**Kick-off: take-out robot for injection moulding machines**

Moulding shops with presses of about 100 to 260 t still have people reaching into the mould for parts and runners. Our dealers want a catalogue robot that stands on the fixed platen, reaches in from above, lifts out the product and the runner separately, and lays the product on a conveyor beside the press. We plan 300 a year.

**Work**
- Product with its suction tool: 5 kg, centre of mass up to 100 mm from the tool's mounting face. Runner: 0.5 kg.
- Strokes: at least 1,200 mm sideways to the conveyor, 750 mm down and, for the product, 500 mm along the press's axis.
- The product is picked from an upright mould face and laid down flat.
- Product and runner must be out of the mould, 750 mm up, within 1 s of being gripped.
- The spacing of product and runner changes with every mould. Setters must change all strokes from the pendant, without spanners.

**Fits to**
- The press adapter: four M12 threads at 164 x 281 mm.
- Customers' tools: four M6 screws at 30 x 48 mm, two vacuum lines and one air line of 6 mm.
- Supply: 220 V single phase, 2.5 kVA, plus a switched outlet for a conveyor of up to 3 A. Air at 0.49 MPa.

**Limits**
- No more than 1,300 mm above the adapter, because of shop cranes.
- No more than 250 kg with its wheeled workshop stand. On the stand it only needs short strokes for setting up.
- Moulding shop air: 5 to 40 °C, dust, some oil mist.

**Safety**
- Electrical equipment to IEC 60204-1.
- Robot, pendant and press must be able to stop the robot. No raised part of the robot may drop in a stop or a power cut.

**Cost**
Factory cost of 7,500 euros at this volume. Dealers sell against cheap imports, so money goes into motion and safety first. Processes and suppliers are open.

**Design reasoning**

## What the mould asks of the robot

Three load cases size the machine:

- **Lifting out:** 5 kg raised 750 mm in under 1 s.
- **Arms fully out:** both arms at the far end of the crosswise beam, which twists everything below.
- **Carriage at the far end:** the whole moving mass hangs beyond the pedestal.

I estimate 25 kg for the product arm with its drives, 22 kg for the runner arm, 30 kg for the crosswise beam with its rails, rack and tray, and 20 kg for the traverse carriage. With payloads, about 103 kg travels across the press.

## Getting 750 mm down under a 1,300 mm ceiling

| Choice | Option | At the brief's limits | Result |
|---|---|---|---|
| Vertical arm | One piece | 750 mm down, it must still fill a guide block whose top is 172 mm above the beam's middle. The beam is 476 mm up, so it parks at 1,398 mm | Too high |
| | Two stages | 785 mm profiles give 860 mm; top at 1,138 mm | Chosen |
| Two grippers | One shared carriage | Spacing is reset with spanners | Fails the brief |
| | A carriage each, on shared rails | Spacing along the press is set from the pendant | Chosen |
| Traverse drive | Rack | A third ground seat and over 1.2 m of teeth | Dearer |
| | Fixed toothed belt | Two end clamps, two idlers | Chosen |
| Traverse beam | Aluminium, same section | Sags three times as far and needs a large die | Loses |
| | Steel box tube | Bought as tube, 41 kg | Chosen |

This gives five servo axes: traverse, two crosswise and two lifts. The flip and the runner gripper only move between two end positions, so air does both.

## Beams that carry overhung arms

The traverse beam is 160 x 90 x 6 mm tube, 1,940 mm long. At full travel the carriage hangs about 740 mm beyond the last pedestal screws. The beam itself sags 1,010 N x 742³ / (3 x 210,000 x 3.6 million) = 0.18 mm. The 650 N m from the arms and the crosswise beam twists it too, which lowers the product arm by 650,000 x 742 x 990 / (79,000 x 8.6 million) = 0.7 mm.

The crosswise beam is 120 x 80 x 6 mm tube. The 30 kg loaded product arm, 907 mm out from the carriage, bends it 294 N x 907³ / (3 x 210,000 x 3.9 million) = 0.09 mm.

With both arms out and at rest, the twist is about 650 N m. Over rails 120 mm apart that is 5.4 kN. Two pairs of long guide blocks straddle the crosswise beam, so each block takes about 2.7 kN against a rating of 21.2 kN. If both lifts brake at peak thrust on the way down, the twist grows to at most about 2,000 N m and the load to 8.3 kN a block, still under half the rating. A third pair steadies the front.

Only the rail seats, rack seat and soles are ground, 0.5 mm deep. The seats have no shoulder: a straightedge sets the first rail and the carriage sets the second. The 6 mm wall is thin for M10 threads, so two 15 mm nut bars lie inside the tube.

## The telescopic arms

A rack moves the middle stage 430 mm. A toothed belt round two pulleys on that stage moves the inner tube twice as far, 860 mm between buffers and 850 mm in use. If that belt breaks, a catch on the tube lands on a buffer.

The inner tube is 50 x 30 mm, with leads and air lines inside. One tube and one carriage plate serve both arms. The middle stages are opposite hands cut from one profile.

## Thrust needed and thrust available

Each servo turns a 5:1 reducer and a 32-tooth wheel of 25.46 mm pitch radius. A 750 W motor gives 2.4 x 5 x 0.94 / 0.02546 = 443 N; a 400 W motor gives 234 N. I design the horizontal axes for 4 m/s².

| Axis | Needs | Has, continuous |
|---|---|---|
| Traverse | 103 kg x 4 = 412 N | 443 N |
| Product crosswise | 30 kg x 4 = 120 N | 234 N |
| Runner crosswise | 22.5 kg x 4 = 90 N | 234 N |
| Product lift | 265 N to hold | 443 N |
| Runner lift | 163 N to hold | 234 N |
| Flip, upright while lifting at 7.6 m/s² | 5 kg x (9.81 + 7.6) x 0.13 m = 11.3 N m | 13.5 N m |

The product lift carries the 7.2 kg stage once and the 9.9 kg tube, wrist and payload twice: 27 kg, or 265 N. A 400 W motor could not raise that at its rated torque. The 178 N left accelerates 7.2 + 4 x 9.9 = 47 kg at 3.8 m/s², which is 7.6 m/s² at the tool.

The traverse's 31 N to spare rests on estimated masses and no friction, but speeding up takes only 1.6 / 4 = 0.4 s, for which the motor can give its peak. Peak traverse thrust is 1,330 N. To keep both belt runs taut, the pulley shaft must bear at least that much across it. The size 90 reducer is rated for 3,250 N. The other axes use size 60.

Both crosswise pinions share one rack. A belt would need two idlers on each carriage.

## Wrist and runner gripper

A 40 mm cylinder pushes 616 N on a 21.9 mm lever, which gives the 13.5 N m. Padded stop bolts end the flip before the piston bottoms. The runner gripper has a 20 mm cylinder and two hardened jaws. Its 154 N presses each jaw tip with about 77 x 1.9 x 14 / 38 = 54 N. Lifting pulls the runner with 0.5 x (9.81 + 5.5) = 7.7 N, so a friction coefficient of 0.08 holds it, less than plastic on steel has.

## Pieces and processes at 300 a year

At this volume and cost, press tools and casting dies are out. The arm's two profiles are the only shapes with dies, spread over 600 arms a year.

| Pieces | Material | Process | What it asks of the shape |
|---|---|---|---|
| Beams | S235 tube | Sawn, ground, drilled in a jig | Narrow seats, through holes |
| Pedestal | S235 plate | Laser-cut, folded, welded, ground | Grinding stock on foot and flange |
| Covers, ducts, box | DC01 sheet | Laser-cut, folded | Straight bends, open or welded seams |
| Middle stages, inner tubes | 6063-T6 | Extruded, sawn, drilled | Constant section |
| Carriage plates | 6061-T6 | Laser-cut, milled | One thickness |
| Wrist and gripper frames, belt clamps | 6061-T6 | Mostly milled | Few set-ups |
| Clevises, crosswise stops, wrist link | C45; the link phosphor bronze | Sawn or milled, drilled | Short, plain blocks |
| Idlers and axles | C45 | Turned | Made from bar |
| Jaws | Stainless 420 | Milled, hardened, bore ground | Grinding stock in the bore |

Servos, reducers, rails, racks, belts, cylinders, valves, cable chains and the five-axis controller are bought.

## Cables, air and stopping

One wide chain serves the traverse. Each arm has one narrow chain across and one for the lift. Valves, vacuum ejector and a junction board ride under the hood, so one air line and one signal cable serve them through the traverse chain.

The box button, pendant and press interface sit in series on two channels. Any of them makes the drives brake and opens the contactor 0.5 s later. The controller slows the lifts at no more than 7.6 m/s² at the tool and drops their brakes in once they stand. Even from the motors' full speed, 3.2 m/s at the tool, that takes 3.2 / 7.6 = 0.42 s and 0.67 m. The product brake holds 2.4 x 5 / 0.0255 = 471 N against 265 N; the runner brake holds 249 N against 163 N.

The control box's door and lid close on 2 mm strips of nitrile foam, squeezed to 1.4 mm; oil would swell EPDM. Sealant, not in the model yet, fills the box's corner reliefs and the gap at the foot of the fan's cowl. Air enters and leaves through filter mats, as a bare wire guard on the fan would let dust and oil mist in to the mains parts.

## Assembly and service

1. Weld and grind the pedestal; bolt on the traverse beam, rails and belt.
2. Hang the chain tray, then the control box.
3. Build the carriage and set the crosswise beam on its two locating pins.
4. Fit each arm carriage with its telescope, then slide in the crosswise rack.
5. Fit the covers, ducts and chains; lay the lines and close with the hood.

The hood lifts off after four side screws and the front striker bolt. Belt tension is set by screws at the beam's ends and on top of each arm.

## Check against the brief

| Target | Verdict |
|---|---|
| 1,200 / 750 / 500 mm strokes | Met: 1,350 / 850 / up to 570 mm |
| 5 kg and 0.5 kg | Met by calculation for normal moves, table above. At peak thrust, an emergency stop while lowering could push the upright tool back against its air cylinder and pull the runner out of its jaws, so the controller slows the lifts at no more than 7.6 m/s² at the tool, which asks the same 11.3 N m of the flip as lifting. The hold of flip and jaws must be tested in such a stop and in a power cut, when the brakes drop in at once |
| 750 mm up in 1 s | To be tested; the lift alone takes 0.63 s for the product, 0.74 s for the runner, without friction or rotor inertia |
| Product laid flat | Met: 90° flip |
| Strokes and spacing set from the pendant | Met by five servo axes, along the press and in height. Missed sideways: both arms share the traverse, so an offset between product and runner must be built into the tool, with spanners. The buyer must say whether that will do; if not, one arm needs a sixth axis. The pendant itself is still to be chosen |
| 1,300 mm height | Met: 1,138 mm |
| 250 kg with stand | To be weighed; about 235 kg estimated from the pieces |
| Press adapter, tool screws and lines | Met: holes for M12 at 164 x 281 mm, M6 threads at 30 x 48 mm, three 6 mm couplings |
| 220 V, 2.5 kVA, 3 A outlet | To be tested; all five motors at rated power, 2.7 kW together, would exceed it, so the controller must limit them |
| Air at 0.49 MPa | Met: it gives the wrist 13.5 N m against 11.3 N m, and the jaws 54 N each |
| Stop from robot, pendant and press | To be tested; the box has the button and a socket for each of the others |
| Arms stay up | At rest, met by brake torque; a power cut in motion is to be tested |
| IEC 60204-1, shop air and temperature | To be tested; the box's gaskets and filters must keep dust and oil mist out, and its fan must still cool it at 40 °C through two mats |
| 7,500 euros | Not costed, and to be priced piece by piece before release; served by bought steel tube, folded sheet, shared arm pieces and air for the two-position moves |

The model has none of the changes below yet: it still has the slow-overrun buffers and the present arm catch, and lacks the removable traverse stop.

Weak spots, with what must change before release:

- On the stand the jaws are only about 280 mm above the floor, so the full lift needs a press. Until then the controller must stop the lift short of the floor.
- Far traverse with the arms out would tip the stand. A removable stop on the traverse beam must hold the carriage back until the foot is bolted to a press; its place has to be worked out with the arms out and the carriage running into it at full speed.
- The buffers are for slow overruns only. The end stops of every axis must be sized for its load at full speed, 103 kg on the traverse, and the arm's catch and its buffer for a tube that falls about 430 mm when its belt breaks.
- Guide blocks have wipers, but the joints have no other seals. Wear of the wrist and jaw pivots in dust and oil mist must be tested, and seals added where it shows.

design.py (build123d, millimetres) builds the pieces and their assembly, and ends with product, the parts list, where each made piece names the folder of its shop programs. Its other words: bodies: what moves as one, the first standing still; joins: how the copies of a body hold; joints: a tree, each at 0 in the pose drawn; stops: copies that meet at the end of a range; loops: pins that close a linkage; couples: gears, screws, belts and cables; cables: drawn only; order: each copy with the way it comes from, and how far; show: about six seconds of the product at work; yearly: how many are made in a year; spec: the ratings, loads, sizes and flows of such a product; drives: what moves each axis; tools: tool points with their payload. Part 1 of 5:

FILE: design.py
"""Five-axis servo take-out robot with two telescopic arms, on its workshop stand."""
import math
from contextlib import contextmanager
from functools import cache
from itertools import product as combinations

from build123d import *


X, Y, Z = Vector(1, 0, 0), Vector(0, 1, 0), Vector(0, 0, 1)
CUT = Mode.SUBTRACT


def about(middle, half):
    return middle - half, middle + half


def row(length, pitch):
    """Places at this pitch, centred on a length."""
    count = math.ceil(length / pitch)
    return [(k - (count - 1) / 2) * pitch for k in range(count)]


# Outlines are lists of corners (u, v) or (u, v, radius); spans are (from, to).

# ---- Standard sizes
PITCH, FINE_PITCH = {3: 0.5, 4: 0.7, 5: 0.8, 6: 1, 8: 1.25, 10: 1.5, 12: 1.75, 20: 1.5}, 1  # fine: barrel switches and round plugs
CLEAR = {3: 3.4, 4: 4.5, 5: 5.5, 6: 6.6, 8: 9, 10: 11, 12: 14}
SPOT = {3: 6.5, 4: 8, 5: 9.5}  # counterbores for ISO 4762 heads
SCREW_STANDARD = {"Cap": "ISO4762", "Button": "ISO7380", "Hexagon": "ISO4017"}
CAP_HEAD = {3: (5.5, 2.5), 4: (7, 3), 5: (8.5, 4), 6: (10, 5), 8: (13, 6), 10: (16, 8), 12: (18, 10)}  # diameter, key
BUTTON_HEAD = {4: (7.6, 2.2, 2.5), 5: (9.5, 2.75, 3), 8: (14, 4.4, 5)}  # diameter, height, key
HEXAGON_HEAD = {5: (8, 3.5), 6: (10, 4), 8: (13, 5.3)}  # across flats, height
NUT = {4: (7, 3.2), 5: (8, 4.7), 6: (10, 5.2), 8: (13, 6.8)}  # across flats, height
BEARING = {"6902": (15, 19.2, 28, 7), "698": (8, 11.5, 19, 6)}  # bore, inner ring, outside, width
CLINCH = {3: (4.2, 6.3, 1.5), 4: (5.4, 7.9, 2), 5: (6.4, 8.7, 2)}  # shank and hole, body, height
SKIN, PANEL = 1.5, 2  # sheet for covers; for trays and the box
PRESS, RUN, LEAD_IN = -0.02, 0.03, 0.4  # reamed holes against their pins; the chamfer of a fit
GROMMET_D, RAIL_PITCH = 50, 60
RAIL = {20: (20, 17.5, 5, 9.5, 8.5), 15: (15, 15, 4, 7.5, 5.3)}  # width, height, screw, counterbore, its depth
GUIDE = {20: (44, 30, 77.5, 50.5, 18, 16, 6), 15: (34, 28, 61.4, 39.4, 13, 13, 5),  # width, height, length, steel length, holes along, across, deep
         "20 long": (44, 30, 92.2, 65, 25, 16, 6)}
RAIL["20 long"] = RAIL[20]
GUIDE_GAP = 4.5
BEAM_WALL, BEAM_R = 6, 12  # box tube to EN 10219
SEAT, SEAT_PLAY = 0.5, 0.5  # ground off each seat; a rail's room beside the land
PLUG, SOCKET_H, PLUG_L = {"Motor": 15, "Encoder": 12, "Signal": 27, "Sensor": 8}, 6, 16  # a thread for each use, so that none can be mixed up

# ---- Servo drives; z is the output shaft, from the reducer's face
TOOTH_PITCH, DRIVE_TEETH, GEAR_RATIO = 5, 32, 5
DRIVE_R = TOOTH_PITCH * DRIVE_TEETH / (2 * math.pi)
MODULE, HELIX, RACK_W, RACK_HOLE_PITCH, RACK_HOLE_BACK = 1.5, 19.5, 17, 160, 9.5
FLANGE = {60: (50, 70, 14, 4, 78), 80: (70, 90, 19, 5, 94)}  # motor flange: pilot, bolt circle, shaft, screw, reducer length
SERVO = {"Traverse": (80, 90, 0), "Crosswise": (60, 90, 0), "Product lift": (80, 90, 36), "Runner lift": (60, 90, 34)}  # flange, case, brake
MOTOR_TORQUE, MOTOR_RPM, EFFICIENCY, AIR_MPA = {60: 1.27, 80: 2.4}, 3000, 0.94, 0.49
ENCODER_D, ENCODER_L, MOTOR_FLANGE_T = 56, 24, 8
GEARBOX = {"Traverse": 90, "Crosswise": 60, "Product lift": 60, "Runner lift": 60}  # the traverse's bears the pull of both runs of its belt
REDUCER = {60: (62, 50, 70, 5, 10), 90: (90, 80, 100, 6, 15)}  # size: flange, pilot, bolt circle, screw, flange thickness
SHAFT = {60: (14, 32, 17, 5.5, 5), 90: (22, 47, 30, 13, 8)}  # diameter, length, shoulder, its height, end thread
KEY = {60: (5, (8, 30), 9), 90: (6, (14, 46), 13.5)}  # DIN 6885 A: width, span, top
END_WASHER = {60: (5.3, 20, 2.5), 90: (8.4, 30, 3)}  # bore, outside, thickness
REDUCER_W, REDUCER_PILOT, REDUCER_CIRCLE = REDUCER[60][:3]
COLLAR_D, COLLAR_Z, COLLAR_SCREW = 40, 12, (5, 14)  # the slit collar that grips the motor's shaft
MOUNT_T = 12  # every plate that carries a reducer
PINION_HUB, PINION_MID, PINION_FLOOR, PULLEY_MID = 32, 30, 32.5, 30.5
BELT_BACK, BELT_LAND, BELT_TOOTH = 1.1, 0.57, 2.1  # 5M belt, from its pitch line

# ---- Stand; from the top of its tubes
CASTOR_H, CASTOR_D, CASTOR_W, CASTOR_TRAIL, CASTOR_PLATE_T = 128, 100, 40, 35, 4
CASTOR_HOLES = about(0, 40), about(0, 30)
LEG_W, LEG_H, LEG_WALL, LEG_R = 100, 60, 3, 4
LONG_LEG, CROSS_LEG, CROSS_LEG_Y = (-985, 130), (-958, -LEG_W / 2), -8
CASTOR_REAR, CASTOR_FRONT, CASTOR_SIDE = 62, -918, -895
STAND_TOP = CASTOR_H + LEG_H

# ---- Pedestal; sides and webs from the top of the foot
FOOT_X, FOOT_Y, FOOT_T, STAND_PLATE_T = about(0, 100), (-155, 170), 15 - SEAT, 15
FOOT_BOLTS = about(0, 82), (-133, 148)
PEDESTAL_H, PEDESTAL_HALF, SIDE_T, WEB_T, TOP_T = 257, 54, 8, 5, 12 - SEAT
PEDESTAL_SIDE = [(162, 0), (136, 135, 400), (165, PEDESTAL_H), (-610, PEDESTAL_H), (-610, 180, 18), (-146, 86, 30), (-146, 0)]
PEDESTAL_WINDOW = (-492, -396), (183, 218)
PEDESTAL_WEB = [(-128, 0), (-128, 100), (-582, 192), (-582, PEDESTAL_H)]
REAR_WEB_Y = 125
TOP_Y, BEAM_BOLTS = (-615, 170), (about(0, 64), [148 - 212 * k for k in range(4)])
NUT_BAR_W, NUT_BAR_T, NUT_BAR_BEVEL, NUT_BAR_Y = 16, 15, 5, sum(BEAM_BOLTS[1]) / 4

# ---- Traverse beam; from the middle of its top
ZBEAM_W, ZBEAM_H, ZBEAM_L, ZBEAM_Y = 160, 90, 1940, -500
PEDESTAL_TOP = STAND_TOP + STAND_PLATE_T + FOOT_T + PEDESTAL_H + TOP_T
ZBEAM_TOP = PEDESTAL_TOP - SEAT + ZBEAM_H
ZRAIL_X, ZRAIL_L = about(0, 60), 1800
RAIL_STOPS, RAIL_STOP_D, RAIL_STOP_H = (about(0, 66), about(0, 916)), 16, 12  # beside the rails' line, where the blocks meet them
ZCAP = 32, 14, 46  # lap over the beam, reach at the bottom, reach at the top
CAP_R, CAP_PLAY, CAP_SCREW_BACK, ZCAP_SCREWS = 12, 1.8, 10, about(0, 45)
ZBELT_W, ZBELT_Z, ZBELT_END = 30, 12, 895
ANCHOR_Y, ANCHOR_W, ANCHOR_GRIP, ANCHOR_LUG, ANCHOR_H, ANCHOR_CAP_T = 875, 50, 44, 20, 24, 8
ANCHOR_SCREWS = about(0, 20), about(0, 12)
TENSIONER_Y, TENSIONER_L, TENSIONER_H, TENSIONER_SCREWS = 928, 42, 16, (-21, -34)
TENSION_X, TENSION_Z, STOP_X, STOP_Z = about(0, 14), 8, 8, 37.5
DOG_SIZE, DOG_SCREWS, DOG_SINK = (10, 135, 8), about(0, 50), 3.5
DOGS_AT = (-31, 470), (31, -850)  # they slow the carriage from 120 mm before each buffer
HANGER_T, HANGER_W, HANGER_REACH, HANGER_DROP = 6, 60, 147, 120
HANGER_BOLTS, HANGER_HOLES = (about(0, 16), (55, 95)), (48, 136)
BOX_HANGERS, TRAY_HANGERS = (-172, 244), (-330, -870)
ZTRAY_Y, ZTRAY_W, ZTRAY_H = (-900, -235), 112, 25

# ---- Traverse carriage; from the underside of its plate
SADDLE_X, SADDLE_Y, SADDLE_T, SADDLE_Z = (-83.5, 88), (-243.5, 123), 15, ZBEAM_TOP - SEAT + GUIDE[20][1]
ZBLOCK_Y = -196, -19, 75  # two pairs straddle the crosswise beam and share its moment
ZDRIVE_Y, ZDRIVE_Z = -105, 96
IDLER_D, IDLER_W, IDLER_BORE = 40, 34, 24
AXLE_L, AXLE_D, AXLE_HEAD, AXLE_THREAD = PULLEY_MID + IDLER_W / 2 - 0.5, 14.99, (19, 3), (8, 16)
IDLER_Y = DRIVE_R + BELT_BACK + IDLER_D / 2
IDLER_Z = ZBELT_Z + BELT_BACK + IDLER_D / 2 + ZBEAM_TOP - SADDLE_Z
MOUNT_X, MOUNT_HALF, MOUNT_SCREWS = PULLEY_MID - MOUNT_T / 2, 61, (-82, -70, 70, 82)
ROOT_BOLTS, ROOT_DOWELS = ((-60, 25, 60), (11, 45)), (about(0, 60), 28)
DOWEL_D, DOWEL_L, DOWEL_OUT, DIAMOND_SHANK = 8, 20, 7, (6, 12)
HOOD_X, HOOD_Y, HOOD_FOOT, HOOD_H = (-85, 246), (-245, 76), 0, 252
HOOD_BEVEL, HOOD_KNEE, HOOD_BROW, HOOD_LEAN = 16, 84, 130, 0.33
HOOD_VENTS, HOOD_VENT_Z = [-31 + 23.5 * k for k in range(10)], 95
HOOD_SCREWS_Y, DECK_SCREW_Z = (-207, -64), 32
DECK_BACK, DECK_SCREWS = 73.5, (72, (-203, -160, -28))
SWITCH_X, SWITCH_W, SWITCH_HOLES, SWITCH_BODY = about(0, 35), 18, about(0, 5), (-26, 10)
BOARD_AT, BOARD_SIZE, BOARD_T, BOARD_HOLES, STANDOFF_H = (-53, -104), (54, 130), 1.6, (about(0, 22), about(0, 48)), 10
ARM_PLUGS = {"runner": (-5, 57), "product": (5, 47)}
MAIN_PLUG, VALVE_PLUG, NEAR_PLUGS = (0, 34), (0, -34), [(x, -58) for x in (-16, 0, 16)]
VALVES_AT, VALVE_PITCH, VALVE_SCREWS, VALVE_PORTS, VALVE_H = (201, 16), 19, (0, about(0, 44)), about(0, 8), 48
EJECTOR_AT, EJECTOR_SCREWS, EJECTOR_PORTS, EJECTOR_H = (115, -195), (0, about(0, 30)), (-15, 0, 15), 44

# ---- Crosswise beam; from its rail seats, at mid height, over the traverse beam's middle
XBEAM_X, XBEAM_H, XBEAM_Y = (-1198, 82), 120, -12
XBEAM_D = 80
XBEAM_BACK, XBEAM_TOP = XBEAM_D - SEAT, XBEAM_H / 2 - SEAT
XBEAM_Z = SADDLE_Z + SADDLE_T + XBEAM_TOP
XRAIL_X, XRAIL_L, XRAIL_Z = -640, 1060, about(0, 41.5)
XRACK_X, XRACK_L, XRACK_Y = -612, 1000, 36.5
XCAP, XCAP_SCREWS = (20, 15, 42), about(0, 22)
XSTOP_X, XSTOP_Z, XSTOP_SIZE, XSTOP_SCREWS, XSTOP_OUT = (-1149, -105), 17, (30, 18, 25), (-10, 0), 17
XDOGS, XMARK = {"product": (-462, 10), "runner": (-160, -10)}, (-955, 10)  # a long home dog on a track for each arm; the short mark slows the product arm
SPARE_HOLES = [(-1173, -19), (-1158, -19), (-1123, 0), (-1014, XMARK[1]), (-994, XMARK[1]), (-974, XMARK[1])]
XCABLE_X, XCABLE_Z, XLEAD_X = {"product": -745, "runner": -570}, 12, -50
XTRAY_X, XTRAY_W, XTRAY_Z, XTRAY_SCREWS = (-1170, -100), 76, -48, ([-1130 + 245 * k for k in range(5)], 23)

# ---- Arms; x outward from the plane between them, y from the back of the carriage plate, z from the crosswise beam's middle
ARMS_X = -372
PLATE_EDGE, PLATE_TOP, PLATE_BOTTOM, DUCT_TOP = 173.5, 190, -119, 237
GUARD_KNEE, GUARD_FOOT, GUARD_TOP, GUARD_FRONT, GUARD_SCREWS = -5, (156, -116), 174, -66, (96, 160)
CARRIAGE_PLATE = [(8, PLATE_BOTTOM, 3), (152, PLATE_BOTTOM, 3), (PLATE_EDGE, GUARD_KNEE + 2), (PLATE_EDGE, DUCT_TOP - SKIN, 4),
                  (132, DUCT_TOP - SKIN, 3), (132, PLATE_TOP, 6), (8, PLATE_TOP, 3)]
XBLOCK_X, YBLOCK_Z, TBLOCK_Z = (49, 127), (-94, 141), (-104, 131)
XDRIVE_X, SHELF_TOP, SHELF_SCREWS = 43, XBEAM_TOP + 40, (-22, 0, 22)
XDRIVE_Y = GUIDE[20][1] + XRACK_Y + DRIVE_R
YDRIVE_X, YDRIVE_Z = 117, 139
STRIKER_X, STRIKER_T, STRIKER_HALF, STRIKER_HEAD, STRIKER_SCREW, HOME_X = (9, 174), 20, 18, (167, 27), 32, 150
HOME_GAP = 1  # half the home switch's range
HOME_FACE = GUIDE[20][1] - SEAT - DOG_SIZE[2] - HOME_GAP
HOME_L, UP_SWITCH, GAP_SWITCH, LEAD_HOLE = 38, (17, 8), (34, 178), (100, 76)
LEAD_D, LEAD_CLIP_AT, LEAD_CLIP_SIZE, LEAD_CLIP_SCREW = 3, (88, 42), (14.5, 10, 1.2), 9.5  # holds the arm-up lead down behind the lift rack
LEAD_CLIP_R = LEAD_D / 2 + LEAD_CLIP_SIZE[2]
FLAG_GAP, UP_FLAG_Z, UP_FLAG_W, GAP_FLAG_W, GAP_FLAG_REACH = 2, -9, 32, 20, 77  # steel flags before the arm-up and gap switches
SENSOR_BOX_AT, SENSOR_BOX_SIZE, SENSOR_BOX_SCREWS, SENSOR_PORTS = (160, 135), (20, 80, 15), about(0, 35), (-24, -8, 8, 24)
ARM_X, ARM_L, YRAIL_L = 48, 785, 760
STAGE_X, STAGE_Y, STAGE_Z, END_T = (26, 88), (-65, -40), -142, 12
STAGE_VOIDS = ((41, 55), (-61, -48)), ((67, 76), (-60, -45))
STAGE_END_SCREWS, VOID_R = ((33, 82), (-59, -46)), 2
YRAIL_Z, YRACK_Z, YRACK_L = 250, 366, 500
END_PLATE = [(26, -38, 3), (64, 5, 6), (92, 5, 6), (92, -38, 6), (128.5, -60, 3), (128.5, -121.5, 3), (77, -121.5, 3), (77, -90, 3), (62, -90, 3), (62, -65, 5), (26, -65, 3)]
LIFT_BUFFER, CATCH_BUFFER, LIFT_BUFFER_H = (76, -6), (79, -79), 20
CATCH_Z, CATCH_T, CATCH_SCREWS = 313, 12, (-3, (10, 60))  # the catch lands on its buffer if the doubling belt fails
CATCH = [(-11, 0, 2), (39, 0, 2), (39, 16, 4), (8, 70, 4), (-11, 70, 2)]
COVER_X, COVER_Y, COVER_SCREW = (77, 130), (-123, -70), (103, -97)
TUBE_W, TUBE_D, TUBE_Y, TUBE_Z, TUBE_VOID = 50, 30, -108, -174, (about(0, 19), (-11, 7))
TUBE_WINDOWS, TUBE_WINDOW_SIZE, SPIGOT_H, SPIGOT_SCREWS = (42, 752), (28, 36), 22, (5, 15)
TRAIL_Z = ARM_L - YRAIL_L / 2
LOOP_X, LOOP_Y, LOOP_SPAN, LOOP_TEETH, LOOP_W, LOOP_PULLEY_W = 109, -74, 690, 24, 20, 24  # doubling belt
LOOP_R = TOOTH_PITCH * LOOP_TEETH / (2 * math.pi)
YOKE_W, YOKE_GAP, YOKE_BASE, YOKE_AXLE, YOKE_SCREWS = 36, 26, 12, 37, about(0, 7)
CLAMP_W, CLAMP_L, CLAMP_T, CLAMP_SCREWS = 37, 36, 6, (about(0, 14), about(0, 10))
SPLICE_L, SPLICE_SCREWS = 76, (CLAMP_SCREWS[0], (-30, -10, 10, 30))  # seven teeth of each end of the belt
POST_SCREWS, LINK_Z, LINK_T, LINK_SCREWS = (-6, 10), 520, 8, (-3, about(0, 10))
DUCT_X, DUCT_FRONT, DUCT_BACK, DUCT_SCREWS, HORN_HOLE = (139, PLATE_EDGE + SKIN), -182, 186, (145, 165), (154, 204)
DUCT_SIDE_SCREW = 187
DUCT_WALL = [(127, DUCT_TOP), (-133, DUCT_TOP), (DUCT_FRONT, 193), (DUCT_FRONT, 93), (-118, 93), (-118, 180), (127, 180)]
HEAD_X, HEAD_Z, HEAD_SCREWS = (15, 52), (493, 614), (12, (505, 540))
TIE_Z, TIE_HOLES, TIE_W, TIE_T, TIE_LOOP = 558, about(0, 17), 3.6, 1, (40, 9)  # a tie holds the bundle above the chain's end

# ---- Cable chains: pitch, height, width, greatest angle of a link
CHAIN = {"Wide": (36, 35, 70, 30), "Narrow": (22, 33, 46, 30)}
CHAIN_WALL, CHAIN_BAR, CHAIN_FOOT, CHAIN_SCREWS, CHAIN_SLACK = 4, 3, 0.5, about(0, 10), 2
ZCHAIN_X, ZCHAIN_FIXED, ZCHAIN_MOVING = 172, -814, -250
XCHAIN_Y, XCHAIN_Z, XCHAIN_FIXED = 155, 202, {"product": -925, "runner": -425}
XCHAIN_R = {"product": 75}  # this chain sags from its carriage down to its bend
YCHAIN_X, YCHAIN_Y, YCHAIN_Z = (156.5, 33.5), -156, (106, 494)  # fixed end, moving end
LANE, BEND, TRUNK_R = 8, 3.2, 35  # cables lie so far apart, and bend at so many diameters; bend radius of a bundle

# ---- Wrist and gripper; from the middle of the inner tube's lower end
ADAPTER_T, WRIST_X, WRIST_W, WRIST_BOLT, WRIST_CYLINDER_L, WRIST_BORE, WRIST_STROKE = 11, 12, 52, 20, 75, 40, 40
FORK_TOP = -ADAPTER_T - WRIST_CYLINDER_L
PIVOT, CRANK, FORK_GAP, FORK_WEB, WRIST_LINK_T = (-8, -184), (23, -15), 28, (-14, -6), 8
FORK = [(-14, FORK_TOP), (38, FORK_TOP), (38, FORK_TOP - 20, 40), (13, -190, 8), (-4, -199, 8), (-22, -194, 8), (-22, -176, 8), (-14, -169, 10)]
ROD_END, CLEVIS_PIN, WRIST_REEDS = -130, 27, ((-8, -30), (8, -68))
PIVOT_L, PIVOT_HEAD, PIVOT_THREAD, PIVOT_SPOT = 50, (13, 5.5), 11, 14  # shoulder screw ISO 7379, 8 f9
WRIST_STOP_Y, WRIST_STOP_Z, WRIST_STOP_L, WRIST_STOP_PAD = 8, 26, 20, 2.5  # the knuckle meets them 1 mm before the piston bottoms
COUPLERS, COUPLER_COLLAR = {"product": (-21, -22), "runner": (-18, 22)}, 3  # the reed switches plug in at the adapters
BUSH_D, TOOL_BACK, TOOL_SIZE, TOOL_SCREWS = 10, -22, (8, 45, 62), (-14, 6)
KNUCKLE_ARM = -7
KNUCKLE = [(TOOL_BACK, 13), (8, 13, 8), (11, KNUCKLE_ARM, 6.5), (31, KNUCKLE_ARM, 1), (31, -22, 6), (TOOL_BACK, -22)]
COUPLING_X, COUPLING_Y, COUPLING_Z, COUPLING_T, COUPLING_SCREWS = (8, 25, 42), -39, -66, 3, ((4, 16), -93)
GRIPPER_AT, GRIPPER_W, POST_L, GRIPPER_CYLINDER_L, GRIPPER_BODY_L, GRIPPER_STROKE = (21, 6), 25, 47, 60, 68, 10
POST_X, GRIPPER_SCREWS, GRIPPER_NOSE, NOSE_NUT, JAW_PLAY = (-10, 12), (6, about(0, 6)), 8, 4, 0.05
TIE_MOUNT_Z, TIE_MOUNT_SIZE, TIE_MOUNT_SCREWS = -13.5, (12, 25, 4), about(0, 7.5)  # on the post, for the lead of a runner detector
JAW_Z, JAW_T, JAW_PIN, JAW_SWING, JAW_L, JAW_FORK_L = -184, 10, 14, 12, 44, 28

# ---- Control box; from its lower corner at the fan end, next to the beam
BOX_H = 173
BOX_AT, BOX_W, BOX_L, BOX_LIP = (100, -706, ZBEAM_TOP - HANGER_DROP - BOX_H), 245, 480, 18
DOOR_SCREWS = (30, 240, 450), (11, BOX_H - 11)
FAN_AT, FAN_W, FAN_T, FAN_BORE, FAN_HOLE = (118, 114), 92, 25, 88, 41.25
COWL_W, COWL_H, COWL_D, COWL_SCREWS = 122, 110, 46, (about(0, 71), about(0, 36))
OUTLET_AT, OUTLET_SCREWS, ROCKER_AT = (127, 30), (about(0, 19), about(0, 19)), (193, 29)
STOP_AT, INLET_AT, SOCKETS_AT, BOX_EXIT = (54, 112), (200, 60), ((70, 110), (120, 110)), (72, 100)
GLAND_SIZE, GLAND_CUT, GLAND_SCREWS, GLAND_PITCH = (98, 58, 17), (65, 46), (about(0, 42), about(0, 16)), 13
HATCH, HATCH_LAP, GASKET_T, LID_LIFT = ((22, 222), (148, 404)), 14, 2, 1.4  # lid and door squeeze their gaskets by 30%
DOOR_X = BOX_W + LID_LIFT  # inside of the door
LID_SCREWS = about(sum(HATCH[0]) / 2, 107), [sum(HATCH[1]) / 2 + y for y in row(330, 110)]
FILTER_AT, FILTER_CUT, FILTER_W = (388, 86.5), 92, 105  # air inlet
BOX_EARTH = 42, 27
STOP_DEEP, DOOR_EARTH, LID_EARTH, BEAM_EARTH, LUG_T = 47, (318, 130), (205, 318), (-70, -40), 0.8
EARTH_AT, EARTH_SIZE, EARTH_SCREWS, EARTH_WAYS = (222, 250), (10, 116, 8), about(0, 50), row(80, 8)
DIN_AT, DIN_L, DIN_SCREWS = (140, 372), 190, about(0, 88)
DIN_UNITS = {"Safety relay": (-69, 22.5, 100), "Contactor": (-34, 45, 84), "Conveyor relay": (-2, 16, 72),  # along the rail, width, height
             "Conveyor breaker": (16, 18, 72), "Circuit breaker": (44, 36, 72), "Terminal block": (72, 18, 46)}
BOX_UNITS = {"Controller": ((85, 186, 0), (150, 280, 120), (about(0, 60), about(0, 125))),  # place and turn, size, screws
             "Power supply": ((23, 400, 180), (30, 129, 97), (0, about(0, 38.5))),
             "Line filter": ((130, 440, -90), (50, 85, 40), (0, about(0, 30))),
             "Braking resistor": ((218, 125, 0), (40, 100, 22), (0, about(0, 40)))}
UNIT_THREAD = {name: (4, 8) for name in BOX_UNITS} | {"Power supply": (3, 5)}  # size and depth
TERMINAL_L, TERMINAL_H, TERMINAL_TOP = 12, 6, 0.7  # the top as a part of its unit's height
DRIVE_SOCKETS = [(kind, (BOX_UNITS["Controller"][1][0] / 2, y, 58 if kind == "Motor" else 96))  # they face the door, 44 mm apart
                 for kind, y in zip(["Encoder", "Motor"] * 5 + ["Signal"], row(11 * 22, 22))]
REGULATOR_Y, REGULATOR_Z, REGULATOR_SCREWS = 480, -40, about(0, 14)

# The controller's soft limits lie inside them: 1350 mm of traverse and 850 mm of tool stroke
TRAVERSE, LIFT, FLIP = (-272, 1150), (0, 430), (0, 90)
CROSSWISE = {"product": (0, 570), "runner": (-60, 520)}


# ======== Features

def grid(*axes):
    """Every point with these x, y and z; each is a number or several."""
    return list(combinations(*[a if isinstance(a, (tuple, list)) else [a] for a in axes]))


def shifted(values, by):
    return [v + by for v in values]


def square(circle):
    """Either coordinate of four holes on a bolt circle."""
    return about(0, circle / math.sqrt(8))


def rect(u, v, radius=0):
    return [(u[0], v[0], radius), (u[1], v[0], radius), (u[1], v[1], radius), (u[0], v[1], radius)]


def polar(radius, degrees):
    return radius * math.cos(math.radians(degrees)), radius * math.sin(math.radians(degrees))


def across(axis, at):
    """The sketch plane across an axis: (y, z) for x, (x, z) for y, (x, y) for z."""
    return {"x": Plane.YZ.offset(at), "y": Plane.XZ.offset(-at), "z": Plane.XY.offset(at)}[axis]


def profile(outline):
    with BuildSketch(mode=Mode.PRIVATE) as sketch:
        Polygon(*[corner[:2] for corner in outline], align=None)
        for u, v, radius in (c for c in outline if len(c) > 2 and c[2]):
            fillet(sketch.vertices().sort_by_distance((u, v, 0))[0], radius)
    return sketch.face()


def prism(axis, span, *outlines, mode=Mode.ADD):
    """Extrudes outlines along an axis."""
    faces = [across(axis, min(span)) * (o if isinstance(o, Face) else profile(o)) for o in outlines]
    extrude(faces, amount=abs(span[1] - span[0]), dir={"x": X, "y": Y, "z": Z}[axis], mode=mode)


def block(x, y, z, radius=0, mode=Mode.ADD):
    prism("z", z, rect(x, y, radius), mode=mode)


def slot(a, b, width):
    with BuildSketch(mode=Mode.PRIVATE) as sketch:
        with Locations(((a[0] + b[0]) / 2, (a[1] + b[1]) / 2)):
            SlotCenterToCenter(math.dist(a, b), width, rotation=math.degrees(math.atan2(b[1] - a[1], b[0] - a[0])))
    return sketch.face()


def chevrons(tips, back, half):
    """Pairs of vent slots that run back from each tip and spread to each side."""
    side = Vector(-back[1], back[0]).normalized()
    return [slot(tuple(Vector(tip) + side * 2.5 * s)[:2], tuple(Vector(tip) + Vector(back) + side * half * s)[:2], 2.5) for tip in tips for s in (1, -1)]


def hexagon(flats):
    return [polar(flats / math.sqrt(3), 60 * k) for k in range(6)]


def boss(points, along, d, length, mode=Mode.ADD):
    with Locations(*[Plane(p, z_dir=along) for p in (points if isinstance(points, list) else [points])]):
        Cylinder(d / 2, length, align=(Align.CENTER, Align.CENTER, Align.MIN), mode=mode)


def drill(points, along, d, depth):
    boss(points, along, d, depth, CUT)


def tap(points, along, d, depth):
    """Blind threads; the tap drill goes three pitches deeper."""
    drill(points, along, d, depth)
    drill(points, along, round(d - PITCH[d], 1), depth + 3 * PITCH[d])


def lead_in(points, along, d):
    with Locations(*[Plane(p, z_dir=along) for p in (points if isinstance(points, list) else [points])]):
        Cone(d / 2 + LEAD_IN, d / 2 - LEAD_IN, 2 * LEAD_IN, align=(Align.CENTER, Align.CENTER, Align.MIN), mode=CUT)


def ream(points, along, d, depth):
    """A reamed or bored seat, chamfered at its mouth."""
    drill(points, along, d, depth)
    lead_in(points, along, d)


def counterbore(points, along, screw, through, sink):
    drill(points, along, CLEAR[screw], through)
    drill(points, along, SPOT[screw], sink)


def turned(outline):
    """Revolves an outline of (radius, z) about z."""
    revolve(Plane.XZ * profile(outline), Axis.Z)


def folded(thickness, metal, panels, radius=None, beside=()):
    """Sheet metal from panels, each a list of corners in space. The metal lies on that side of the first panel.
    A panel is bent from the first earlier one that shares an edge; other shared edges, and those with panels beside, are seams."""
    radius = radius or thickness
    loops = [[Vector(p) for p in panel] for panel in [*panels, *beside]]
    edges = lambda loop: list(zip(loop, loop[1:] + loop[:1]))
    normal = lambda loop: sum((a.cross(b) for a, b in edges(loop)), Vector()).normalized()
    if normal(loops[0]).dot(metal) > 0:
        loops[0].reverse()
    meetings = []
    for j, loop in enumerate(loops):
        shared = [(i, a, b) for i in range(j) for a, b in edges(loops[i]) if (a, b) in edges(loop) or (b, a) in edges(loop)]
        if shared and shared[0][1:] in edges(loop):
            loop.reverse()
        meetings += [(i, j, a, b, k == 0 and j < len(panels)) for k, (i, a, b) in enumerate(shared) if i < len(panels)]
    faces, bends = [Face(Wire.make_polygon(loop)) for loop in loops], []
    for i, j, a, b, bent in meetings:
        along, n, m = (b - a).normalized(), normal(loops[i]), normal(loops[j])
        angle, outside = n.get_angle(m), n.cross(m).dot(along) > 0
        reach = (radius * bent + thickness * outside) * math.tan(math.radians(angle / 2)) + (0.2 if not bent and j < len(panels) else 0)
        for k, inward in ((i, n.cross(along)), (j, along.cross(m))):
            p, q = a - along * (reach + thickness), b + along * (reach + thickness)
            faces[k] = (faces[k] - Face(Wire.make_polygon([p - inward, q - inward, q + inward * reach, p + inward * reach]))).faces().sort_by(SortBy.AREA)[-1]
        if bent:
            bends.append((i, j, a, b, along, n, m, angle, outside, reach))
    solids = [Solid.extrude(face, normal(loop) * -thickness) for face, loop in zip(faces, loops[:len(panels)])]
    for i, j, a, b, along, n, m, angle, outside, reach in bends:
        runs = [[(Vector(v) - a).dot(along) for v in faces[k].vertices() if abs((Vector(v) - a).dot(inward) - reach) < 1e-4]
                for k, inward in ((i, n.cross(along)), (j, along.cross(m)))]
        start, end = max(0, *map(min, runs)), min((b - a).length, *map(max, runs))
        corner = lambda point: thickness * any(point in bend[2:4] for bend in bends if bend[1] != j)  # relief where two bends meet
        p, q = (a + n.cross(along) * reach + along * s for s in (start + corner(a), end - corner(b)))
        section = Face(Wire.make_polygon([p, q, q - n * thickness, p - n * thickness]))
        solids.append(Solid.revolve(section, angle, Axis(p - n * (radius + thickness), along) if outside else Axis(p + n * radius, -along)))
    add(solids)


def panel(axis, at, outline):
    """An outline's corners in space."""
    return [tuple(across(axis, at).from_local_coords(corner[:2])) for corner in outline]


def strip(axis, span, line):
    """Panels of one width that follow a line."""
    return [panel(axis, span[0], [a, b]) + panel(axis, span[1], [b, a]) for a, b in zip(line, line[1:])]


def other_hand(piece):
    with BuildPart() as part:
        add(piece)
        mirror(about=Plane.YZ, mode=Mode.REPLACE)
    return part.part


def guide_holes(size, along, across_rail):
    """The two coordinates of the screws of guide blocks at these places."""
    return [v for a in along for v in about(a, GUIDE[size][4])], [v for a in across_rail for v in about(a, GUIDE[size][5])]


ZBLOCK_SCREWS = guide_holes("20 long", ZBLOCK_Y, ZRAIL_X)[::-1]
XBLOCK_SCREWS = guide_holes(20, XBLOCK_X, XRAIL_Z)
YBLOCK_SCREWS = guide_holes(15, YBLOCK_Z, [ARM_X])[::-1]
TBLOCK_SCREWS = guide_holes(15, TBLOCK_Z, [ARM_X])[::-1]
REDUCER_SCREWS = square(REDUCER_CIRCLE)
GAP_SCREWS = GAP_SWITCH[0], shifted(SWITCH_HOLES, GAP_SWITCH[1])
LEAD_CLIP_HOLE = LEAD_CLIP_AT[0], LEAD_CLIP_AT[1] + LEAD_CLIP_SCREW
SENSOR_BOX_HOLES = SENSOR_BOX_AT[0], shifted(SENSOR_BOX_SCREWS, SENSOR_BOX_AT[1])


def upright(pattern, y):
    """A pattern of (x, z) on the plane at y."""
    return grid(pattern[0], y, pattern[1])


# ======== Stand and pedestal

def box_tube(axis, span, u, v, wall, radius):
    prism(axis, span, rect(u, v, radius))
    prism(axis, span, rect((u[0] + wall, u[1] - wall), (v[0] + wall, v[1] - wall), radius - wall), mode=CUT)


def make_stand_long_leg():
    with BuildPart() as leg:
        box_tube("y", LONG_LEG, about(0, LEG_W / 2), (-LEG_H, 0), LEG_WALL, LEG_R)
        for y in (CASTOR_REAR, CASTOR_FRONT):
            drill(grid(CASTOR_HOLES[1], shifted(CASTOR_HOLES[0], y), -LEG_H), Z, CLEAR[8], LEG_WALL)
    return leg.part


def make_stand_cross_leg():
    with BuildPart() as leg:
        box_tube("x", CROSS_LEG, about(0, LEG_W / 2), (-LEG_H, 0), LEG_WALL, LEG_R)
        drill(grid(shifted(CASTOR_HOLES[0], CASTOR_SIDE), CASTOR_HOLES[1], -LEG_H), Z, CLEAR[8], LEG_WALL)
    return leg.part


def make_stand_plate():
    with BuildPart() as plate:
        block(FOOT_X, FOOT_Y, (0, STAND_PLATE_T), 3)
        drill(grid(*FOOT_BOLTS, 0), Z, 12, STAND_PLATE_T)
    return plate.part


def make_pedestal_foot():
    with BuildPart() as foot:
        block(FOOT_X, FOOT_Y, (0, FOOT_T), 3)
        drill(grid(*FOOT_BOLTS, 0), Z, CLEAR[12], FOOT_T)  # four M12 into the platen adapter of the press
    return foot.part


def make_pedestal_side():
    with BuildPart() as side:
        prism("x", about(0, SIDE_T / 2), PEDESTAL_SIDE)
        prism("x", about(0, SIDE_T / 2), rect(*PEDESTAL_WINDOW, 6), mode=CUT)
    return side.part


def make_pedestal_front_web():
    with BuildPart() as web:
        folded(WEB_T, Y, strip("x", about(0, PEDESTAL_HALF - SIDE_T), PEDESTAL_WEB), radius=6)
    return web.part


def make_pedestal_rear_web():
    with BuildPart() as web:
        block(about(0, PEDESTAL_HALF - SIDE_T), (0, WEB_T), (0, PEDESTAL_H))
    return web.part


def make_pedestal_flange():
    with BuildPart() as flange:
        block(about(0, ZBEAM_W / 2 - 1), TOP_Y, (0, TOP_T), 3)
        prism("z", (0, TOP_T), *[slot((0, y - 70), (0, y - 160), 60) for y in BEAM_BOLTS[1][:3]], mode=CUT)  # lightening slots
        drill(grid(*BEAM_BOLTS, 0), Z, CLEAR[10], TOP_T)
    return flange.part


# ======== Traverse beam

def rail_seats(rails, edge):
    """Two seats, ground in one holding; the first rail is set to a straightedge, and the second follows the carriage."""
    half = RAIL[20][0] / 2 + SEAT_PLAY  # the beams are too long for the mill, so the seats have no shoulder
    return (-edge, rails[0] + half), (rails[1] - half, edge)


ZSEATS = [(x, about(0, ZBEAM_L / 2), (-SEAT, 0)) for x in rail_seats(ZRAIL_X, ZBEAM_W / 2)]
ZBEAM_SOLE = about(0, ZBEAM_W / 2), (TOP_Y[0] - ZBEAM_Y - 3, TOP_Y[1] - ZBEAM_Y + 3), (-ZBEAM_H, SEAT - ZBEAM_H)


def make_traverse_beam():
    side = ZBEAM_W / 2
    with BuildPart() as beam:
        box_tube("y", about(0, ZBEAM_L / 2), about(0, side), (-ZBEAM_H, 0), BEAM_WALL, BEAM_R)
        for seat in (*ZSEATS, ZBEAM_SOLE):
            block(*seat, mode=CUT)
        drill(grid(ZRAIL_X, row(ZRAIL_L, RAIL_PITCH), 0), -Z, 5, BEAM_WALL)
        drill(grid(*RAIL_STOPS, 0), -Z, 6, BEAM_WALL + 1)
        drill(grid(0, [s * (y - TENSIONER_Y) for y in TENSIONER_SCREWS for s in (1, -1)], 0), -Z, 6, BEAM_WALL)
        drill(grid(ZCAP_SCREWS, about(0, ZBEAM_L / 2 - CAP_SCREW_BACK), 0), -Z, 4, BEAM_WALL)
        drill([(x, y + s, 0) for x, y in DOGS_AT for s in DOG_SCREWS], -Z, 3, BEAM_WALL)
        drill(grid(BEAM_BOLTS[0], shifted(BEAM_BOLTS[1], -ZBEAM_Y), -ZBEAM_H), Z, CLEAR[10], BEAM_WALL + 1)
        drill(grid(side, [y + s for y in BOX_HANGERS + TRAY_HANGERS for s in HANGER_BOLTS[0]], shifted(HANGER_BOLTS[1], -HANGER_DROP)), -X, 6, BEAM_WALL)
        drill(grid(side, shifted(REGULATOR_SCREWS, REGULATOR_Y), REGULATOR_Z), -X, 5, BEAM_WALL)
        drill((side, *BEAM_EARTH), -X, 4, BEAM_WALL)
    return beam.part


def make_nut_bar():
    """Lies in the traverse beam, whose wall is too thin for the threads of the pedestal's screws; its bevel clears the tube's corner."""
    places, half = shifted(BEAM_BOLTS[1], -NUT_BAR_Y), NUT_BAR_W / 2
    with BuildPart() as bar:
        prism("y", about(0, places[0] + NUT_BAR_W), [(-half, 0), (half - NUT_BAR_BEVEL, 0), (half, NUT_BAR_BEVEL), (half, NUT_BAR_T), (-half, NUT_BAR_T)])
        drill(grid(0, places, 0), Z, 10, NUT_BAR_T)
    return bar.part


def cap_line(height, lap, low, high):
    """A beam cap's outside, from the top edge of the beam's end, which faces -y."""
    bottom = -height - CAP_PLAY - SKIN
    return [(lap, SKIN), (-high, SKIN, CAP_R + SKIN), (-low, bottom, CAP_R + SKIN), (lap, bottom)]


def make_traverse_cap_skin():
    with BuildPart() as skin:
        folded(SKIN, -Z, strip("x", about(0, (ZBEAM_W + CAP_PLAY) / 2), cap_line(ZBEAM_H, *ZCAP)), CAP_R)
        block(about(0, ANCHOR_W / 2 + 2), (-2, 2 * ZCAP[0]), (0, SKIN), 2, CUT)
        drill(grid(ZCAP_SCREWS, CAP_SCREW_BACK, 0), Z, CLEAR[4], SKIN)
    return skin.part


def make_traverse_cap_cheek():
    with BuildPart() as cheek:
        prism("x", about(0, SKIN / 2), cap_line(ZBEAM_H, *ZCAP))
    return cheek.part


def tooth_gaps(count, face):
    """Grooves for the teeth of a 5M belt, sunk below a face."""
    return [rect(about(u, 1.6), (face - BELT_TOOTH - 0.1, face)) for u in row(count * TOOTH_PITCH, TOOTH_PITCH)]


def make_belt_anchor():
    face, end = ZBELT_Z - BELT_LAND, -ANCHOR_GRIP / 2
    with BuildPart() as anchor:
        block(about(0, ANCHOR_W / 2), (end, -end), (0, face))
        block(about(0, ANCHOR_W / 2), (end - ANCHOR_LUG, end), (0, ANCHOR_H))
        prism("x", about(0, ANCHOR_W / 2), *tooth_gaps(8, face), mode=CUT)
        drill(grid(*ANCHOR_SCREWS, 0), Z, 5, ANCHOR_H)
        tap(grid(TENSION_X, end - ANCHOR_LUG, TENSION_Z), Y, 6, ANCHOR_LUG - 1)
    return anchor.part


def make_belt_anchor_cap():
    with BuildPart() as cap:
        block(about(0, ANCHOR_W / 2), about(0, ANCHOR_GRIP / 2 - 1), (0, ANCHOR_CAP_T), 2)
        drill(grid(*ANCHOR_SCREWS, 0), Z, CLEAR[5], ANCHOR_CAP_T)
    return cap.part


def make_tensioner_block():
    with BuildPart() as tensioner:
        block(about(0, ANCHOR_W / 2), (-TENSIONER_L, 0), (0, TENSIONER_H))
        block(about(STOP_X, 11), (-12, 0), (0, STOP_Z + 10))
        drill(grid(TENSION_X, 0, TENSION_Z), -Y, CLEAR[6], TENSIONER_L)
        drill(grid(0, TENSIONER_SCREWS, 0), Z, CLEAR[6], TENSIONER_H)
        drill((STOP_X, 0, STOP_Z), -Y, 6, 12)
    return tensioner.part


def make_switch_dog():
    with BuildPart() as dog:
        block(about(0, DOG_SIZE[0] / 2), about(0, DOG_SIZE[1] / 2), (0, DOG_SIZE[2]))
        counterbore(grid(0, DOG_SCREWS, DOG_SIZE[2]), -Z, 3, DOG_SIZE[2], DOG_SINK)
    return dog.part


def make_hanger():
    with BuildPart() as hanger:
        folded(HANGER_T, Z, strip("y", about(0, HANGER_W / 2), [(HANGER_REACH, 0), (0, 0), (0, HANGER_DROP - 10)]), radius=8)
        drill(grid(0, *HANGER_BOLTS), X, CLEAR[6], HANGER_T)
        drill(grid(HANGER_HOLES, 0, 0), Z, CLEAR[5], HANGER_T)
    return hanger.part


ZCHAIN_SCREWS_Y = ZCHAIN_FIXED + CHAIN["Wide"][0] - ZBEAM_Y


def make_traverse_chain_tray():
    half = ZTRAY_W / 2
    with BuildPart() as tray:
        folded(PANEL, X, strip("y", ZTRAY_Y, [(-half, ZTRAY_H), (-half, 0), (half, 0), (half, ZTRAY_H)]))
        drill(grid(shifted(HANGER_HOLES, ZBEAM_W / 2 - ZCHAIN_X), TRAY_HANGERS, 0), Z, CLEAR[5], PANEL)
        drill(grid(CHAIN_SCREWS, ZCHAIN_SCREWS_Y, 0), Z, CLEAR[4], PANEL)
    return tray.part


# ======== Traverse carriage

def make_traverse_saddle():
    face = PULLEY_MID - MOUNT_T
    window = [(-23, 72), (face, 72), (face, MOUNT_HALF + 2), (PULLEY_MID + 3, MOUNT_HALF + 2), (PULLEY_MID + 8, MOUNT_HALF - 6)]
    with BuildPart() as saddle:
        block(SADDLE_X, SADDLE_Y, (0, SADDLE_T), 4)
        prism("z", (0, SADDLE_T), [(x, ZDRIVE_Y + s * y, 3.5) for s in (1, -1) for x, y in window[::s]], mode=CUT)
        counterbore(grid(*ZBLOCK_SCREWS, SADDLE_T), -Z, 5, SADDLE_T, 8)
        drill(grid(MOUNT_X, shifted(MOUNT_SCREWS, ZDRIVE_Y), 0), Z, CLEAR[6], SADDLE_T)
        drill(grid(*ROOT_BOLTS, 0), Z, 8, SADDLE_T)
        for point, d in zip(grid(*ROOT_DOWELS, SADDLE_T), (DOWEL_D, DIAMOND_SHANK[0])):
            ream(point, -Z, d + PRESS, SADDLE_T)
        drill(grid(*DECK_SCREWS, 0), Z, 5, SADDLE_T)
        tap(grid(shifted(BOARD_HOLES[0], BOARD_AT[0]), shifted(BOARD_HOLES[1], BOARD_AT[1]), SADDLE_T), -Z, 3, 7)
        tap(grid(SADDLE_X[0], HOOD_SCREWS_Y, SADDLE_T / 2), X, 4, 8)
        tap(grid([x + s for x in SWITCH_X for s in SWITCH_HOLES], SADDLE_Y[0], SADDLE_T / 2), Y, 3, 8)
        tap((STOP_X, SADDLE_Y[0], SADDLE_T / 2), Y, 8, 17)
        tap((-STOP_X, SADDLE_Y[1], SADDLE_T / 2), -Y, 8, 18)
    return saddle.part


def make_traverse_motor_mount():
    half = [(MOUNT_HALF, IDLER_Z - 14, 6), (MOUNT_HALF, SADDLE_T), (89, SADDLE_T), (89, SADDLE_T + 24, 6), (48, ZDRIVE_Z + 46, 6)]
    _, pilot, circle, screw, _ = REDUCER[GEARBOX["Traverse"]]
    with BuildPart() as mount:
        prism("x", about(0, MOUNT_T / 2), half + [(-u, *rest) for u, *rest in half[::-1]])
        ream((MOUNT_T / 2, 0, ZDRIVE_Z), -X, pilot, MOUNT_T)
        drill(grid(-MOUNT_T / 2, square(circle), shifted(square(circle), ZDRIVE_Z)), X, CLEAR[screw], MOUNT_T)
        ream(grid(-MOUNT_T / 2, about(0, IDLER_Y), IDLER_Z), X, BEARING["6902"][0], MOUNT_T)
        tap(grid(0, MOUNT_SCREWS, SADDLE_T), Z, 6, 12)
    return mount.part


def make_idler_roller():
    _, _, seat, width = BEARING["6902"]
    r, bore, end = IDLER_D / 2, (seat + PRESS) / 2, IDLER_W / 2
    half = [(r, end - 0.5), (r - 0.5, end), (bore + 0.5, end), (bore, end - 0.5), (bore, end - width), (IDLER_BORE / 2, end - width)]
    with BuildPart() as roller:
        turned(half + [(u, -v) for u, v in half[::-1]])
    return roller.part


def make_idler_axle():
    r, head, high = AXLE_D / 2, AXLE_HEAD[0] / 2, AXLE_HEAD[1]
    with BuildPart() as axle:
        turned([(0, -high), (head, -high), (head, 0), (r, 0), (r, AXLE_L - 1), (r - 1, AXLE_L), (0, AXLE_L)])
        tap((0, 0, AXLE_L), -Z, *AXLE_THREAD)
    return axle.part


def make_carriage_deck():
    right, front, back = HOOD_X[1] - SKIN, SADDLE_Y[0], DECK_BACK
    floor = [(60, front + 8), (99, front + 8), (99, front), (210, front), (210, front + 8), (right, front + 8), (right, back - 1), (92, back - 1), (92, -20), (60, -20)]
    with BuildPart() as deck:
        folded(PANEL, Z, [panel("z", 0, floor), panel("x", right, rect((front + 8, back - 1), (0, 28))),
                          panel("y", back - 1, rect((92, right), (0, 28))), panel("y", front, rect((99, 210), (-13, 0)))])
        drill(grid(*DECK_SCREWS, 0), Z, CLEAR[6], PANEL)  # with room to set the deck to the hood's width
        drill(grid(shifted(CHAIN_SCREWS, ZCHAIN_X), ZCHAIN_MOVING + CHAIN["Wide"][0], 0), Z, CLEAR[4], PANEL)
        for (x, y), pattern in ((VALVES_AT, VALVE_SCREWS), (EJECTOR_AT, EJECTOR_SCREWS)):
            drill([(x + u, y + v, 0) for u, v in grid(*pattern)], Z, CLINCH[4][0], PANEL)
        drill(grid(right, HOOD_SCREWS_Y, DECK_SCREW_Z - SADDLE_T), -X, CLINCH[4][0], PANEL)
    return deck.part


def hood_panels():
    """The facets of the hood: its shell from front to back, its left side and its right side."""
    (front, back), eave = HOOD_Y, HOOD_H - HOOD_BEVEL
    ridge, corner = front + (HOOD_H - HOOD_BROW) * HOOD_LEAN, front + (eave - HOOD_KNEE) * HOOD_LEAN
    inner = HOOD_X[0] + HOOD_BEVEL, HOOD_X[1] - HOOD_BEVEL
    wall = lambda y, low, high: panel("y", y, [(HOOD_X[0], HOOD_FOOT), (HOOD_X[1], HOOD_FOOT), (HOOD_X[1], low), (inner[1], high), (inner[0], high), (HOOD_X[0], low)])
    shell = [wall(front, HOOD_KNEE, HOOD_BROW), *strip("x", inner, [(front, HOOD_BROW), (ridge, HOOD_H), (back, HOOD_H)]), wall(back, eave, HOOD_H)]
    sides = [[panel("x", x, [(front, HOOD_FOOT), (front, HOOD_KNEE), (corner, eave), (back, eave), (back, HOOD_FOOT)]),
              [(x, front, HOOD_KNEE), (u, front, HOOD_BROW), (u, ridge, HOOD_H), (x, corner, eave)],
              [(x, corner, eave), (u, ridge, HOOD_H), (u, back, HOOD_H), (x, back, eave)]] for x, u in zip(HOOD_X, inner)]
    return shell, *sides


def make_hood_shell():
    shell, left, right = hood_panels()
    front = about(HOOD_Y[0], 2 * SKIN)
    with BuildPart() as hood:
        folded(SKIN, Y, shell, beside=left + right)
        prism("y", front, *[slot((x, HOOD_VENT_Z - 23), (x, HOOD_VENT_Z + 23), 5) for x in HOOD_VENTS], mode=CUT)
        prism("y", front, rect((97, 212), (-9, 57), 2), *[rect(about(x, 10), (-9, 30), 5) for x in SWITCH_X], mode=CUT)
        prism("y", about(HOOD_Y[1], 2 * SKIN), rect((HOOD_X[0] - 9, SADDLE_X[1] + 2), (-9, SADDLE_T + 1), 2), mode=CUT)
        drill((STOP_X, HOOD_Y[0], SADDLE_T / 2), Y, CLEAR[8], SKIN)
    return hood.part


def make_hood_left_side():
    shell, left, _ = hood_panels()
    with BuildPart() as side:
        folded(SKIN, X, left, beside=shell)
        beam = rect((XBEAM_Y - 2, HOOD_Y[1] + 9), (-9, SADDLE_T + XBEAM_H + 2), 3)
        prism("x", about(HOOD_X[0], SKIN), beam, rect((-190, -156), (-9, 85), 2), mode=CUT)
        drill(grid(HOOD_X[0], HOOD_SCREWS_Y, SADDLE_T / 2), X, CLEAR[5], SKIN)
    return side.part


def make_hood_right_side():
    shell, _, right = hood_panels()
    with BuildPart() as side:
        folded(SKIN, -X, right, beside=shell)
        drill(grid(HOOD_X[1], HOOD_SCREWS_Y, DECK_SCREW_Z), -X, CLEAR[5], SKIN)
    return side.part


def make_junction_board():
    with BuildPart() as board:
        block(about(0, BOARD_SIZE[0] / 2), about(0, BOARD_SIZE[1] / 2), (0, BOARD_T))
        drill(grid(*BOARD_HOLES, 0), Z, 3.2, BOARD_T)
    return board.part


# ======== Crosswise beam

XSEATS = [(XBEAM_X, (-SEAT, 0), z) for z in rail_seats(XRAIL_Z, XBEAM_H / 2)]
XRACK_SEAT = XBEAM_X, (-SEAT, XBEAM_BACK), (XBEAM_TOP, XBEAM_H / 2)
XBEAM_SOLE = (SADDLE_X[0] - 2.5, XBEAM_X[1]), (-SEAT, XBEAM_BACK), (-XBEAM_H / 2, -XBEAM_TOP)
XDOG_SCREWS = [(x + s, z) for x, z in XDOGS.values() for s in DOG_SCREWS]

def make_crosswise_beam():
    top = XBEAM_H / 2
    with BuildPart() as beam:
        box_tube("x", XBEAM_X, (-SEAT, XBEAM_BACK), about(0, top), BEAM_WALL, BEAM_R)
        for seat in (*XSEATS, XRACK_SEAT, XBEAM_SOLE):
            block(*seat, mode=CUT)
        drill(grid(shifted(row(XRAIL_L, RAIL_PITCH), XRAIL_X), 0, XRAIL_Z), Y, 5, BEAM_WALL)
        drill([(x + way * s, -SEAT, XSTOP_Z) for x, way in zip(XSTOP_X, (1, -1)) for s in XSTOP_SCREWS], Y, 5, BEAM_WALL)
        drill([(x, -SEAT, z) for x, z in (XMARK, *SPARE_HOLES)], Y, 5, BEAM_WALL)
        drill([(x, -SEAT, z) for x, z in XDOG_SCREWS], Y, 3, BEAM_WALL)
        drill(grid(shifted(row(XRACK_L, RACK_HOLE_PITCH), XRACK_X), XRACK_Y - RACK_HOLE_BACK, top), -Z, 5, BEAM_WALL)
        drill(grid(XBEAM_X[0] + CAP_SCREW_BACK, shifted(XCAP_SCREWS, XBEAM_D / 2 - SEAT), top), -Z, 4, BEAM_WALL)
        drill(grid(ROOT_BOLTS[0], shifted(ROOT_BOLTS[1], -XBEAM_Y), -top), Z, CLEAR[8], BEAM_WALL)
        drill(grid(ROOT_BOLTS[0], shifted(ROOT_BOLTS[1], -XBEAM_Y), top), -Z, 18, BEAM_WALL)  # for the key
        ream(grid(ROOT_DOWELS[0], ROOT_DOWELS[1] - XBEAM_Y, -XBEAM_TOP), Z, DOWEL_D + RUN, BEAM_WALL)
        drill(grid(list(XCABLE_X.values()), XBEAM_BACK, XCABLE_Z), -Y, GROMMET_D, BEAM_WALL)
        drill((XLEAD_X, -SEAT, 0), Y, GROMMET_D, BEAM_WALL)
        drill(grid(XTRAY_SCREWS[0], XBEAM_BACK, XTRAY_Z + XTRAY_SCREWS[1]), -Y, 5, BEAM_WALL)
    return beam.part


def make_crosswise_cap_skin():
    with BuildPart() as skin:
        folded(SKIN, -Z, strip("x", about(0, (XBEAM_D + CAP_PLAY) / 2), cap_line(XBEAM_H - SEAT, *XCAP)), CAP_R)
        drill(grid(XCAP_SCREWS, CAP_SCREW_BACK, 0), Z, CLEAR[4], SKIN)
    return skin.part


def make_crosswise_cap_cheek():
    with BuildPart() as cheek:
        prism("x", about(0, SKIN / 2), cap_line(XBEAM_H - SEAT, *XCAP))
    return cheek.part


def make_crosswise_stop():
    length, width, high = XSTOP_SIZE
    with BuildPart() as stop:
        block(about(0, length / 2), about(0, width / 2), (0, high), 2)
        drill(grid(XSTOP_SCREWS, 0, 0), Z, CLEAR[5], high)
        tap((length / 2, 0, XSTOP_OUT), -X, 4, 7.5)
    return stop.part


def make_crosswise_chain_tray():
    lane, pitch = XCHAIN_Y - GUIDE[20][1] - XBEAM_BACK, CHAIN["Narrow"][0]
    with BuildPart() as tray:
        folded(PANEL, Y, strip("x", XTRAY_X, [(0, 31), (0, 0), (XTRAY_W, 0), (XTRAY_W, 16)]))
        drill(upright(XTRAY_SCREWS, 0), Y, CLEAR[5], PANEL)
        drill(grid((XCHAIN_FIXED["product"] + pitch, XCHAIN_FIXED["runner"] - pitch), shifted(CHAIN_SCREWS, lane), 0), Z, CLEAR[4], PANEL)
    return tray.part


# ======== Arm carriages

def make_arm_plate():
    middle = -MOUNT_T / 2
    with BuildPart() as plate:
        prism("y", about(0, middle), CARRIAGE_PLATE)
        ream((YDRIVE_X, middle, YDRIVE_Z), Y, REDUCER_PILOT, MOUNT_T)
        lead_in((YDRIVE_X, -middle, YDRIVE_Z), -Y, REDUCER_PILOT)
        drill(grid(shifted(REDUCER_SCREWS, YDRIVE_X), middle, shifted(REDUCER_SCREWS, YDRIVE_Z)), Y, CLEAR[5], MOUNT_T)
        for s in (1, -1):  # spot-faced on both sides: one arm has the plate turned over
            counterbore(upright(XBLOCK_SCREWS, s * middle), Y * s, 5, MOUNT_T, 1)
        drill(grid(shifted(POST_SCREWS, LOOP_X), middle, 0), Y, CLEAR[5], MOUNT_T)
        drill(upright(YBLOCK_SCREWS, middle), Y, CLEAR[4], MOUNT_T)
        drill(grid(shifted(SHELF_SCREWS, XDRIVE_X), middle, SHELF_TOP + middle), Y, CLEAR[6], MOUNT_T)
        drill((STRIKER_SCREW, middle, 0), Y, 5, MOUNT_T)
        drill(grid(shifted(SWITCH_HOLES, UP_SWITCH[0]), middle, UP_SWITCH[1]), Y, 3, MOUNT_T)
        drill(upright(GAP_SCREWS, middle) + upright(SENSOR_BOX_HOLES, middle), Y, 3, MOUNT_T)
        drill(upright(LEAD_CLIP_HOLE, middle), Y, 4, MOUNT_T)
        drill([(HOME_X, middle, z) for _, z in XDOGS.values()], Y, CLEAR[8], MOUNT_T)
        for hole, d in ((HORN_HOLE, 25), (LEAD_HOLE, 11)):  # chamfered for the tubes and leads
            drill(upright(hole, middle), Y, d, MOUNT_T)
            lead_in(upright(hole, middle), Y, d)
            lead_in(upright(hole, -middle), -Y, d)
        tap(grid(PLATE_EDGE, 0, [*GUARD_SCREWS, DUCT_SIDE_SCREW]), -X, 4, 8)
        tap(grid(DUCT_SCREWS, 0, DUCT_TOP - SKIN), -Z, 4, 8)
    return plate.part


def make_motor_shelf():
    half = REDUCER_W / 2 + 1
    with BuildPart() as shelf:
        prism("z", (-MOUNT_T, 0), [(-half, -XDRIVE_Y), (half, -XDRIVE_Y), (half, half, 5), (-half, half, 5)])
        ream((0, 0, 0), -Z, REDUCER_PILOT, MOUNT_T)
        drill(grid(REDUCER_SCREWS, REDUCER_SCREWS, 0), -Z, CLEAR[5], MOUNT_T)
        tap(grid(SHELF_SCREWS, -XDRIVE_Y, -MOUNT_T / 2), Y, 6, 15)
    return shelf.part


def striker_bar(arm):
    """Its head covers the whole of the end buffer, ahead of the guide blocks."""
    (inner, outer), (neck, top), half = STRIKER_X, STRIKER_HEAD, STRIKER_HALF
    with BuildPart() as striker:
        prism("y", (0, STRIKER_T), [(inner, -half, 1), (outer, -half, 1), (outer, top, 1), (neck, top, 1), (neck, half, 4.5), (inner, half, 1)])
        counterbore(grid([STRIKER_SCREW, *shifted(POST_SCREWS, LOOP_X)], STRIKER_T, 0), -Y, 5, STRIKER_T, 12)
        drill((HOME_X, 0, XDOGS[arm][1]), Y, 8, STRIKER_T)  # M8 x 1 for the home switch, IEC 60947-5-2
        tap((inner, STRIKER_T / 2, 0), X, 4, 8)
    return striker.part


def make_runner_striker():
    return striker_bar("runner")


def make_product_striker():
    return other_hand(striker_bar("product"))


def make_gap_flag():
    """Reaches from the product carriage over the runner carriage's gap switch, which trips 60 mm before the two meet."""
    x, rise = GAP_SWITCH[0], SWITCH_W + FLAG_GAP
    with BuildPart() as flag:
        folded(PANEL, Y, strip("z", about(0, GAP_FLAG_W / 2), [(-GAP_FLAG_REACH, rise), (x - 14, rise), (x - 14, 0), (x + 8, 0)]))
        drill(grid(x, 0, SWITCH_HOLES), Y, CLEAR[3], PANEL)
    return flag.part


POST_H = -LOOP_Y - LOOP_R - BELT_BACK - MOUNT_T
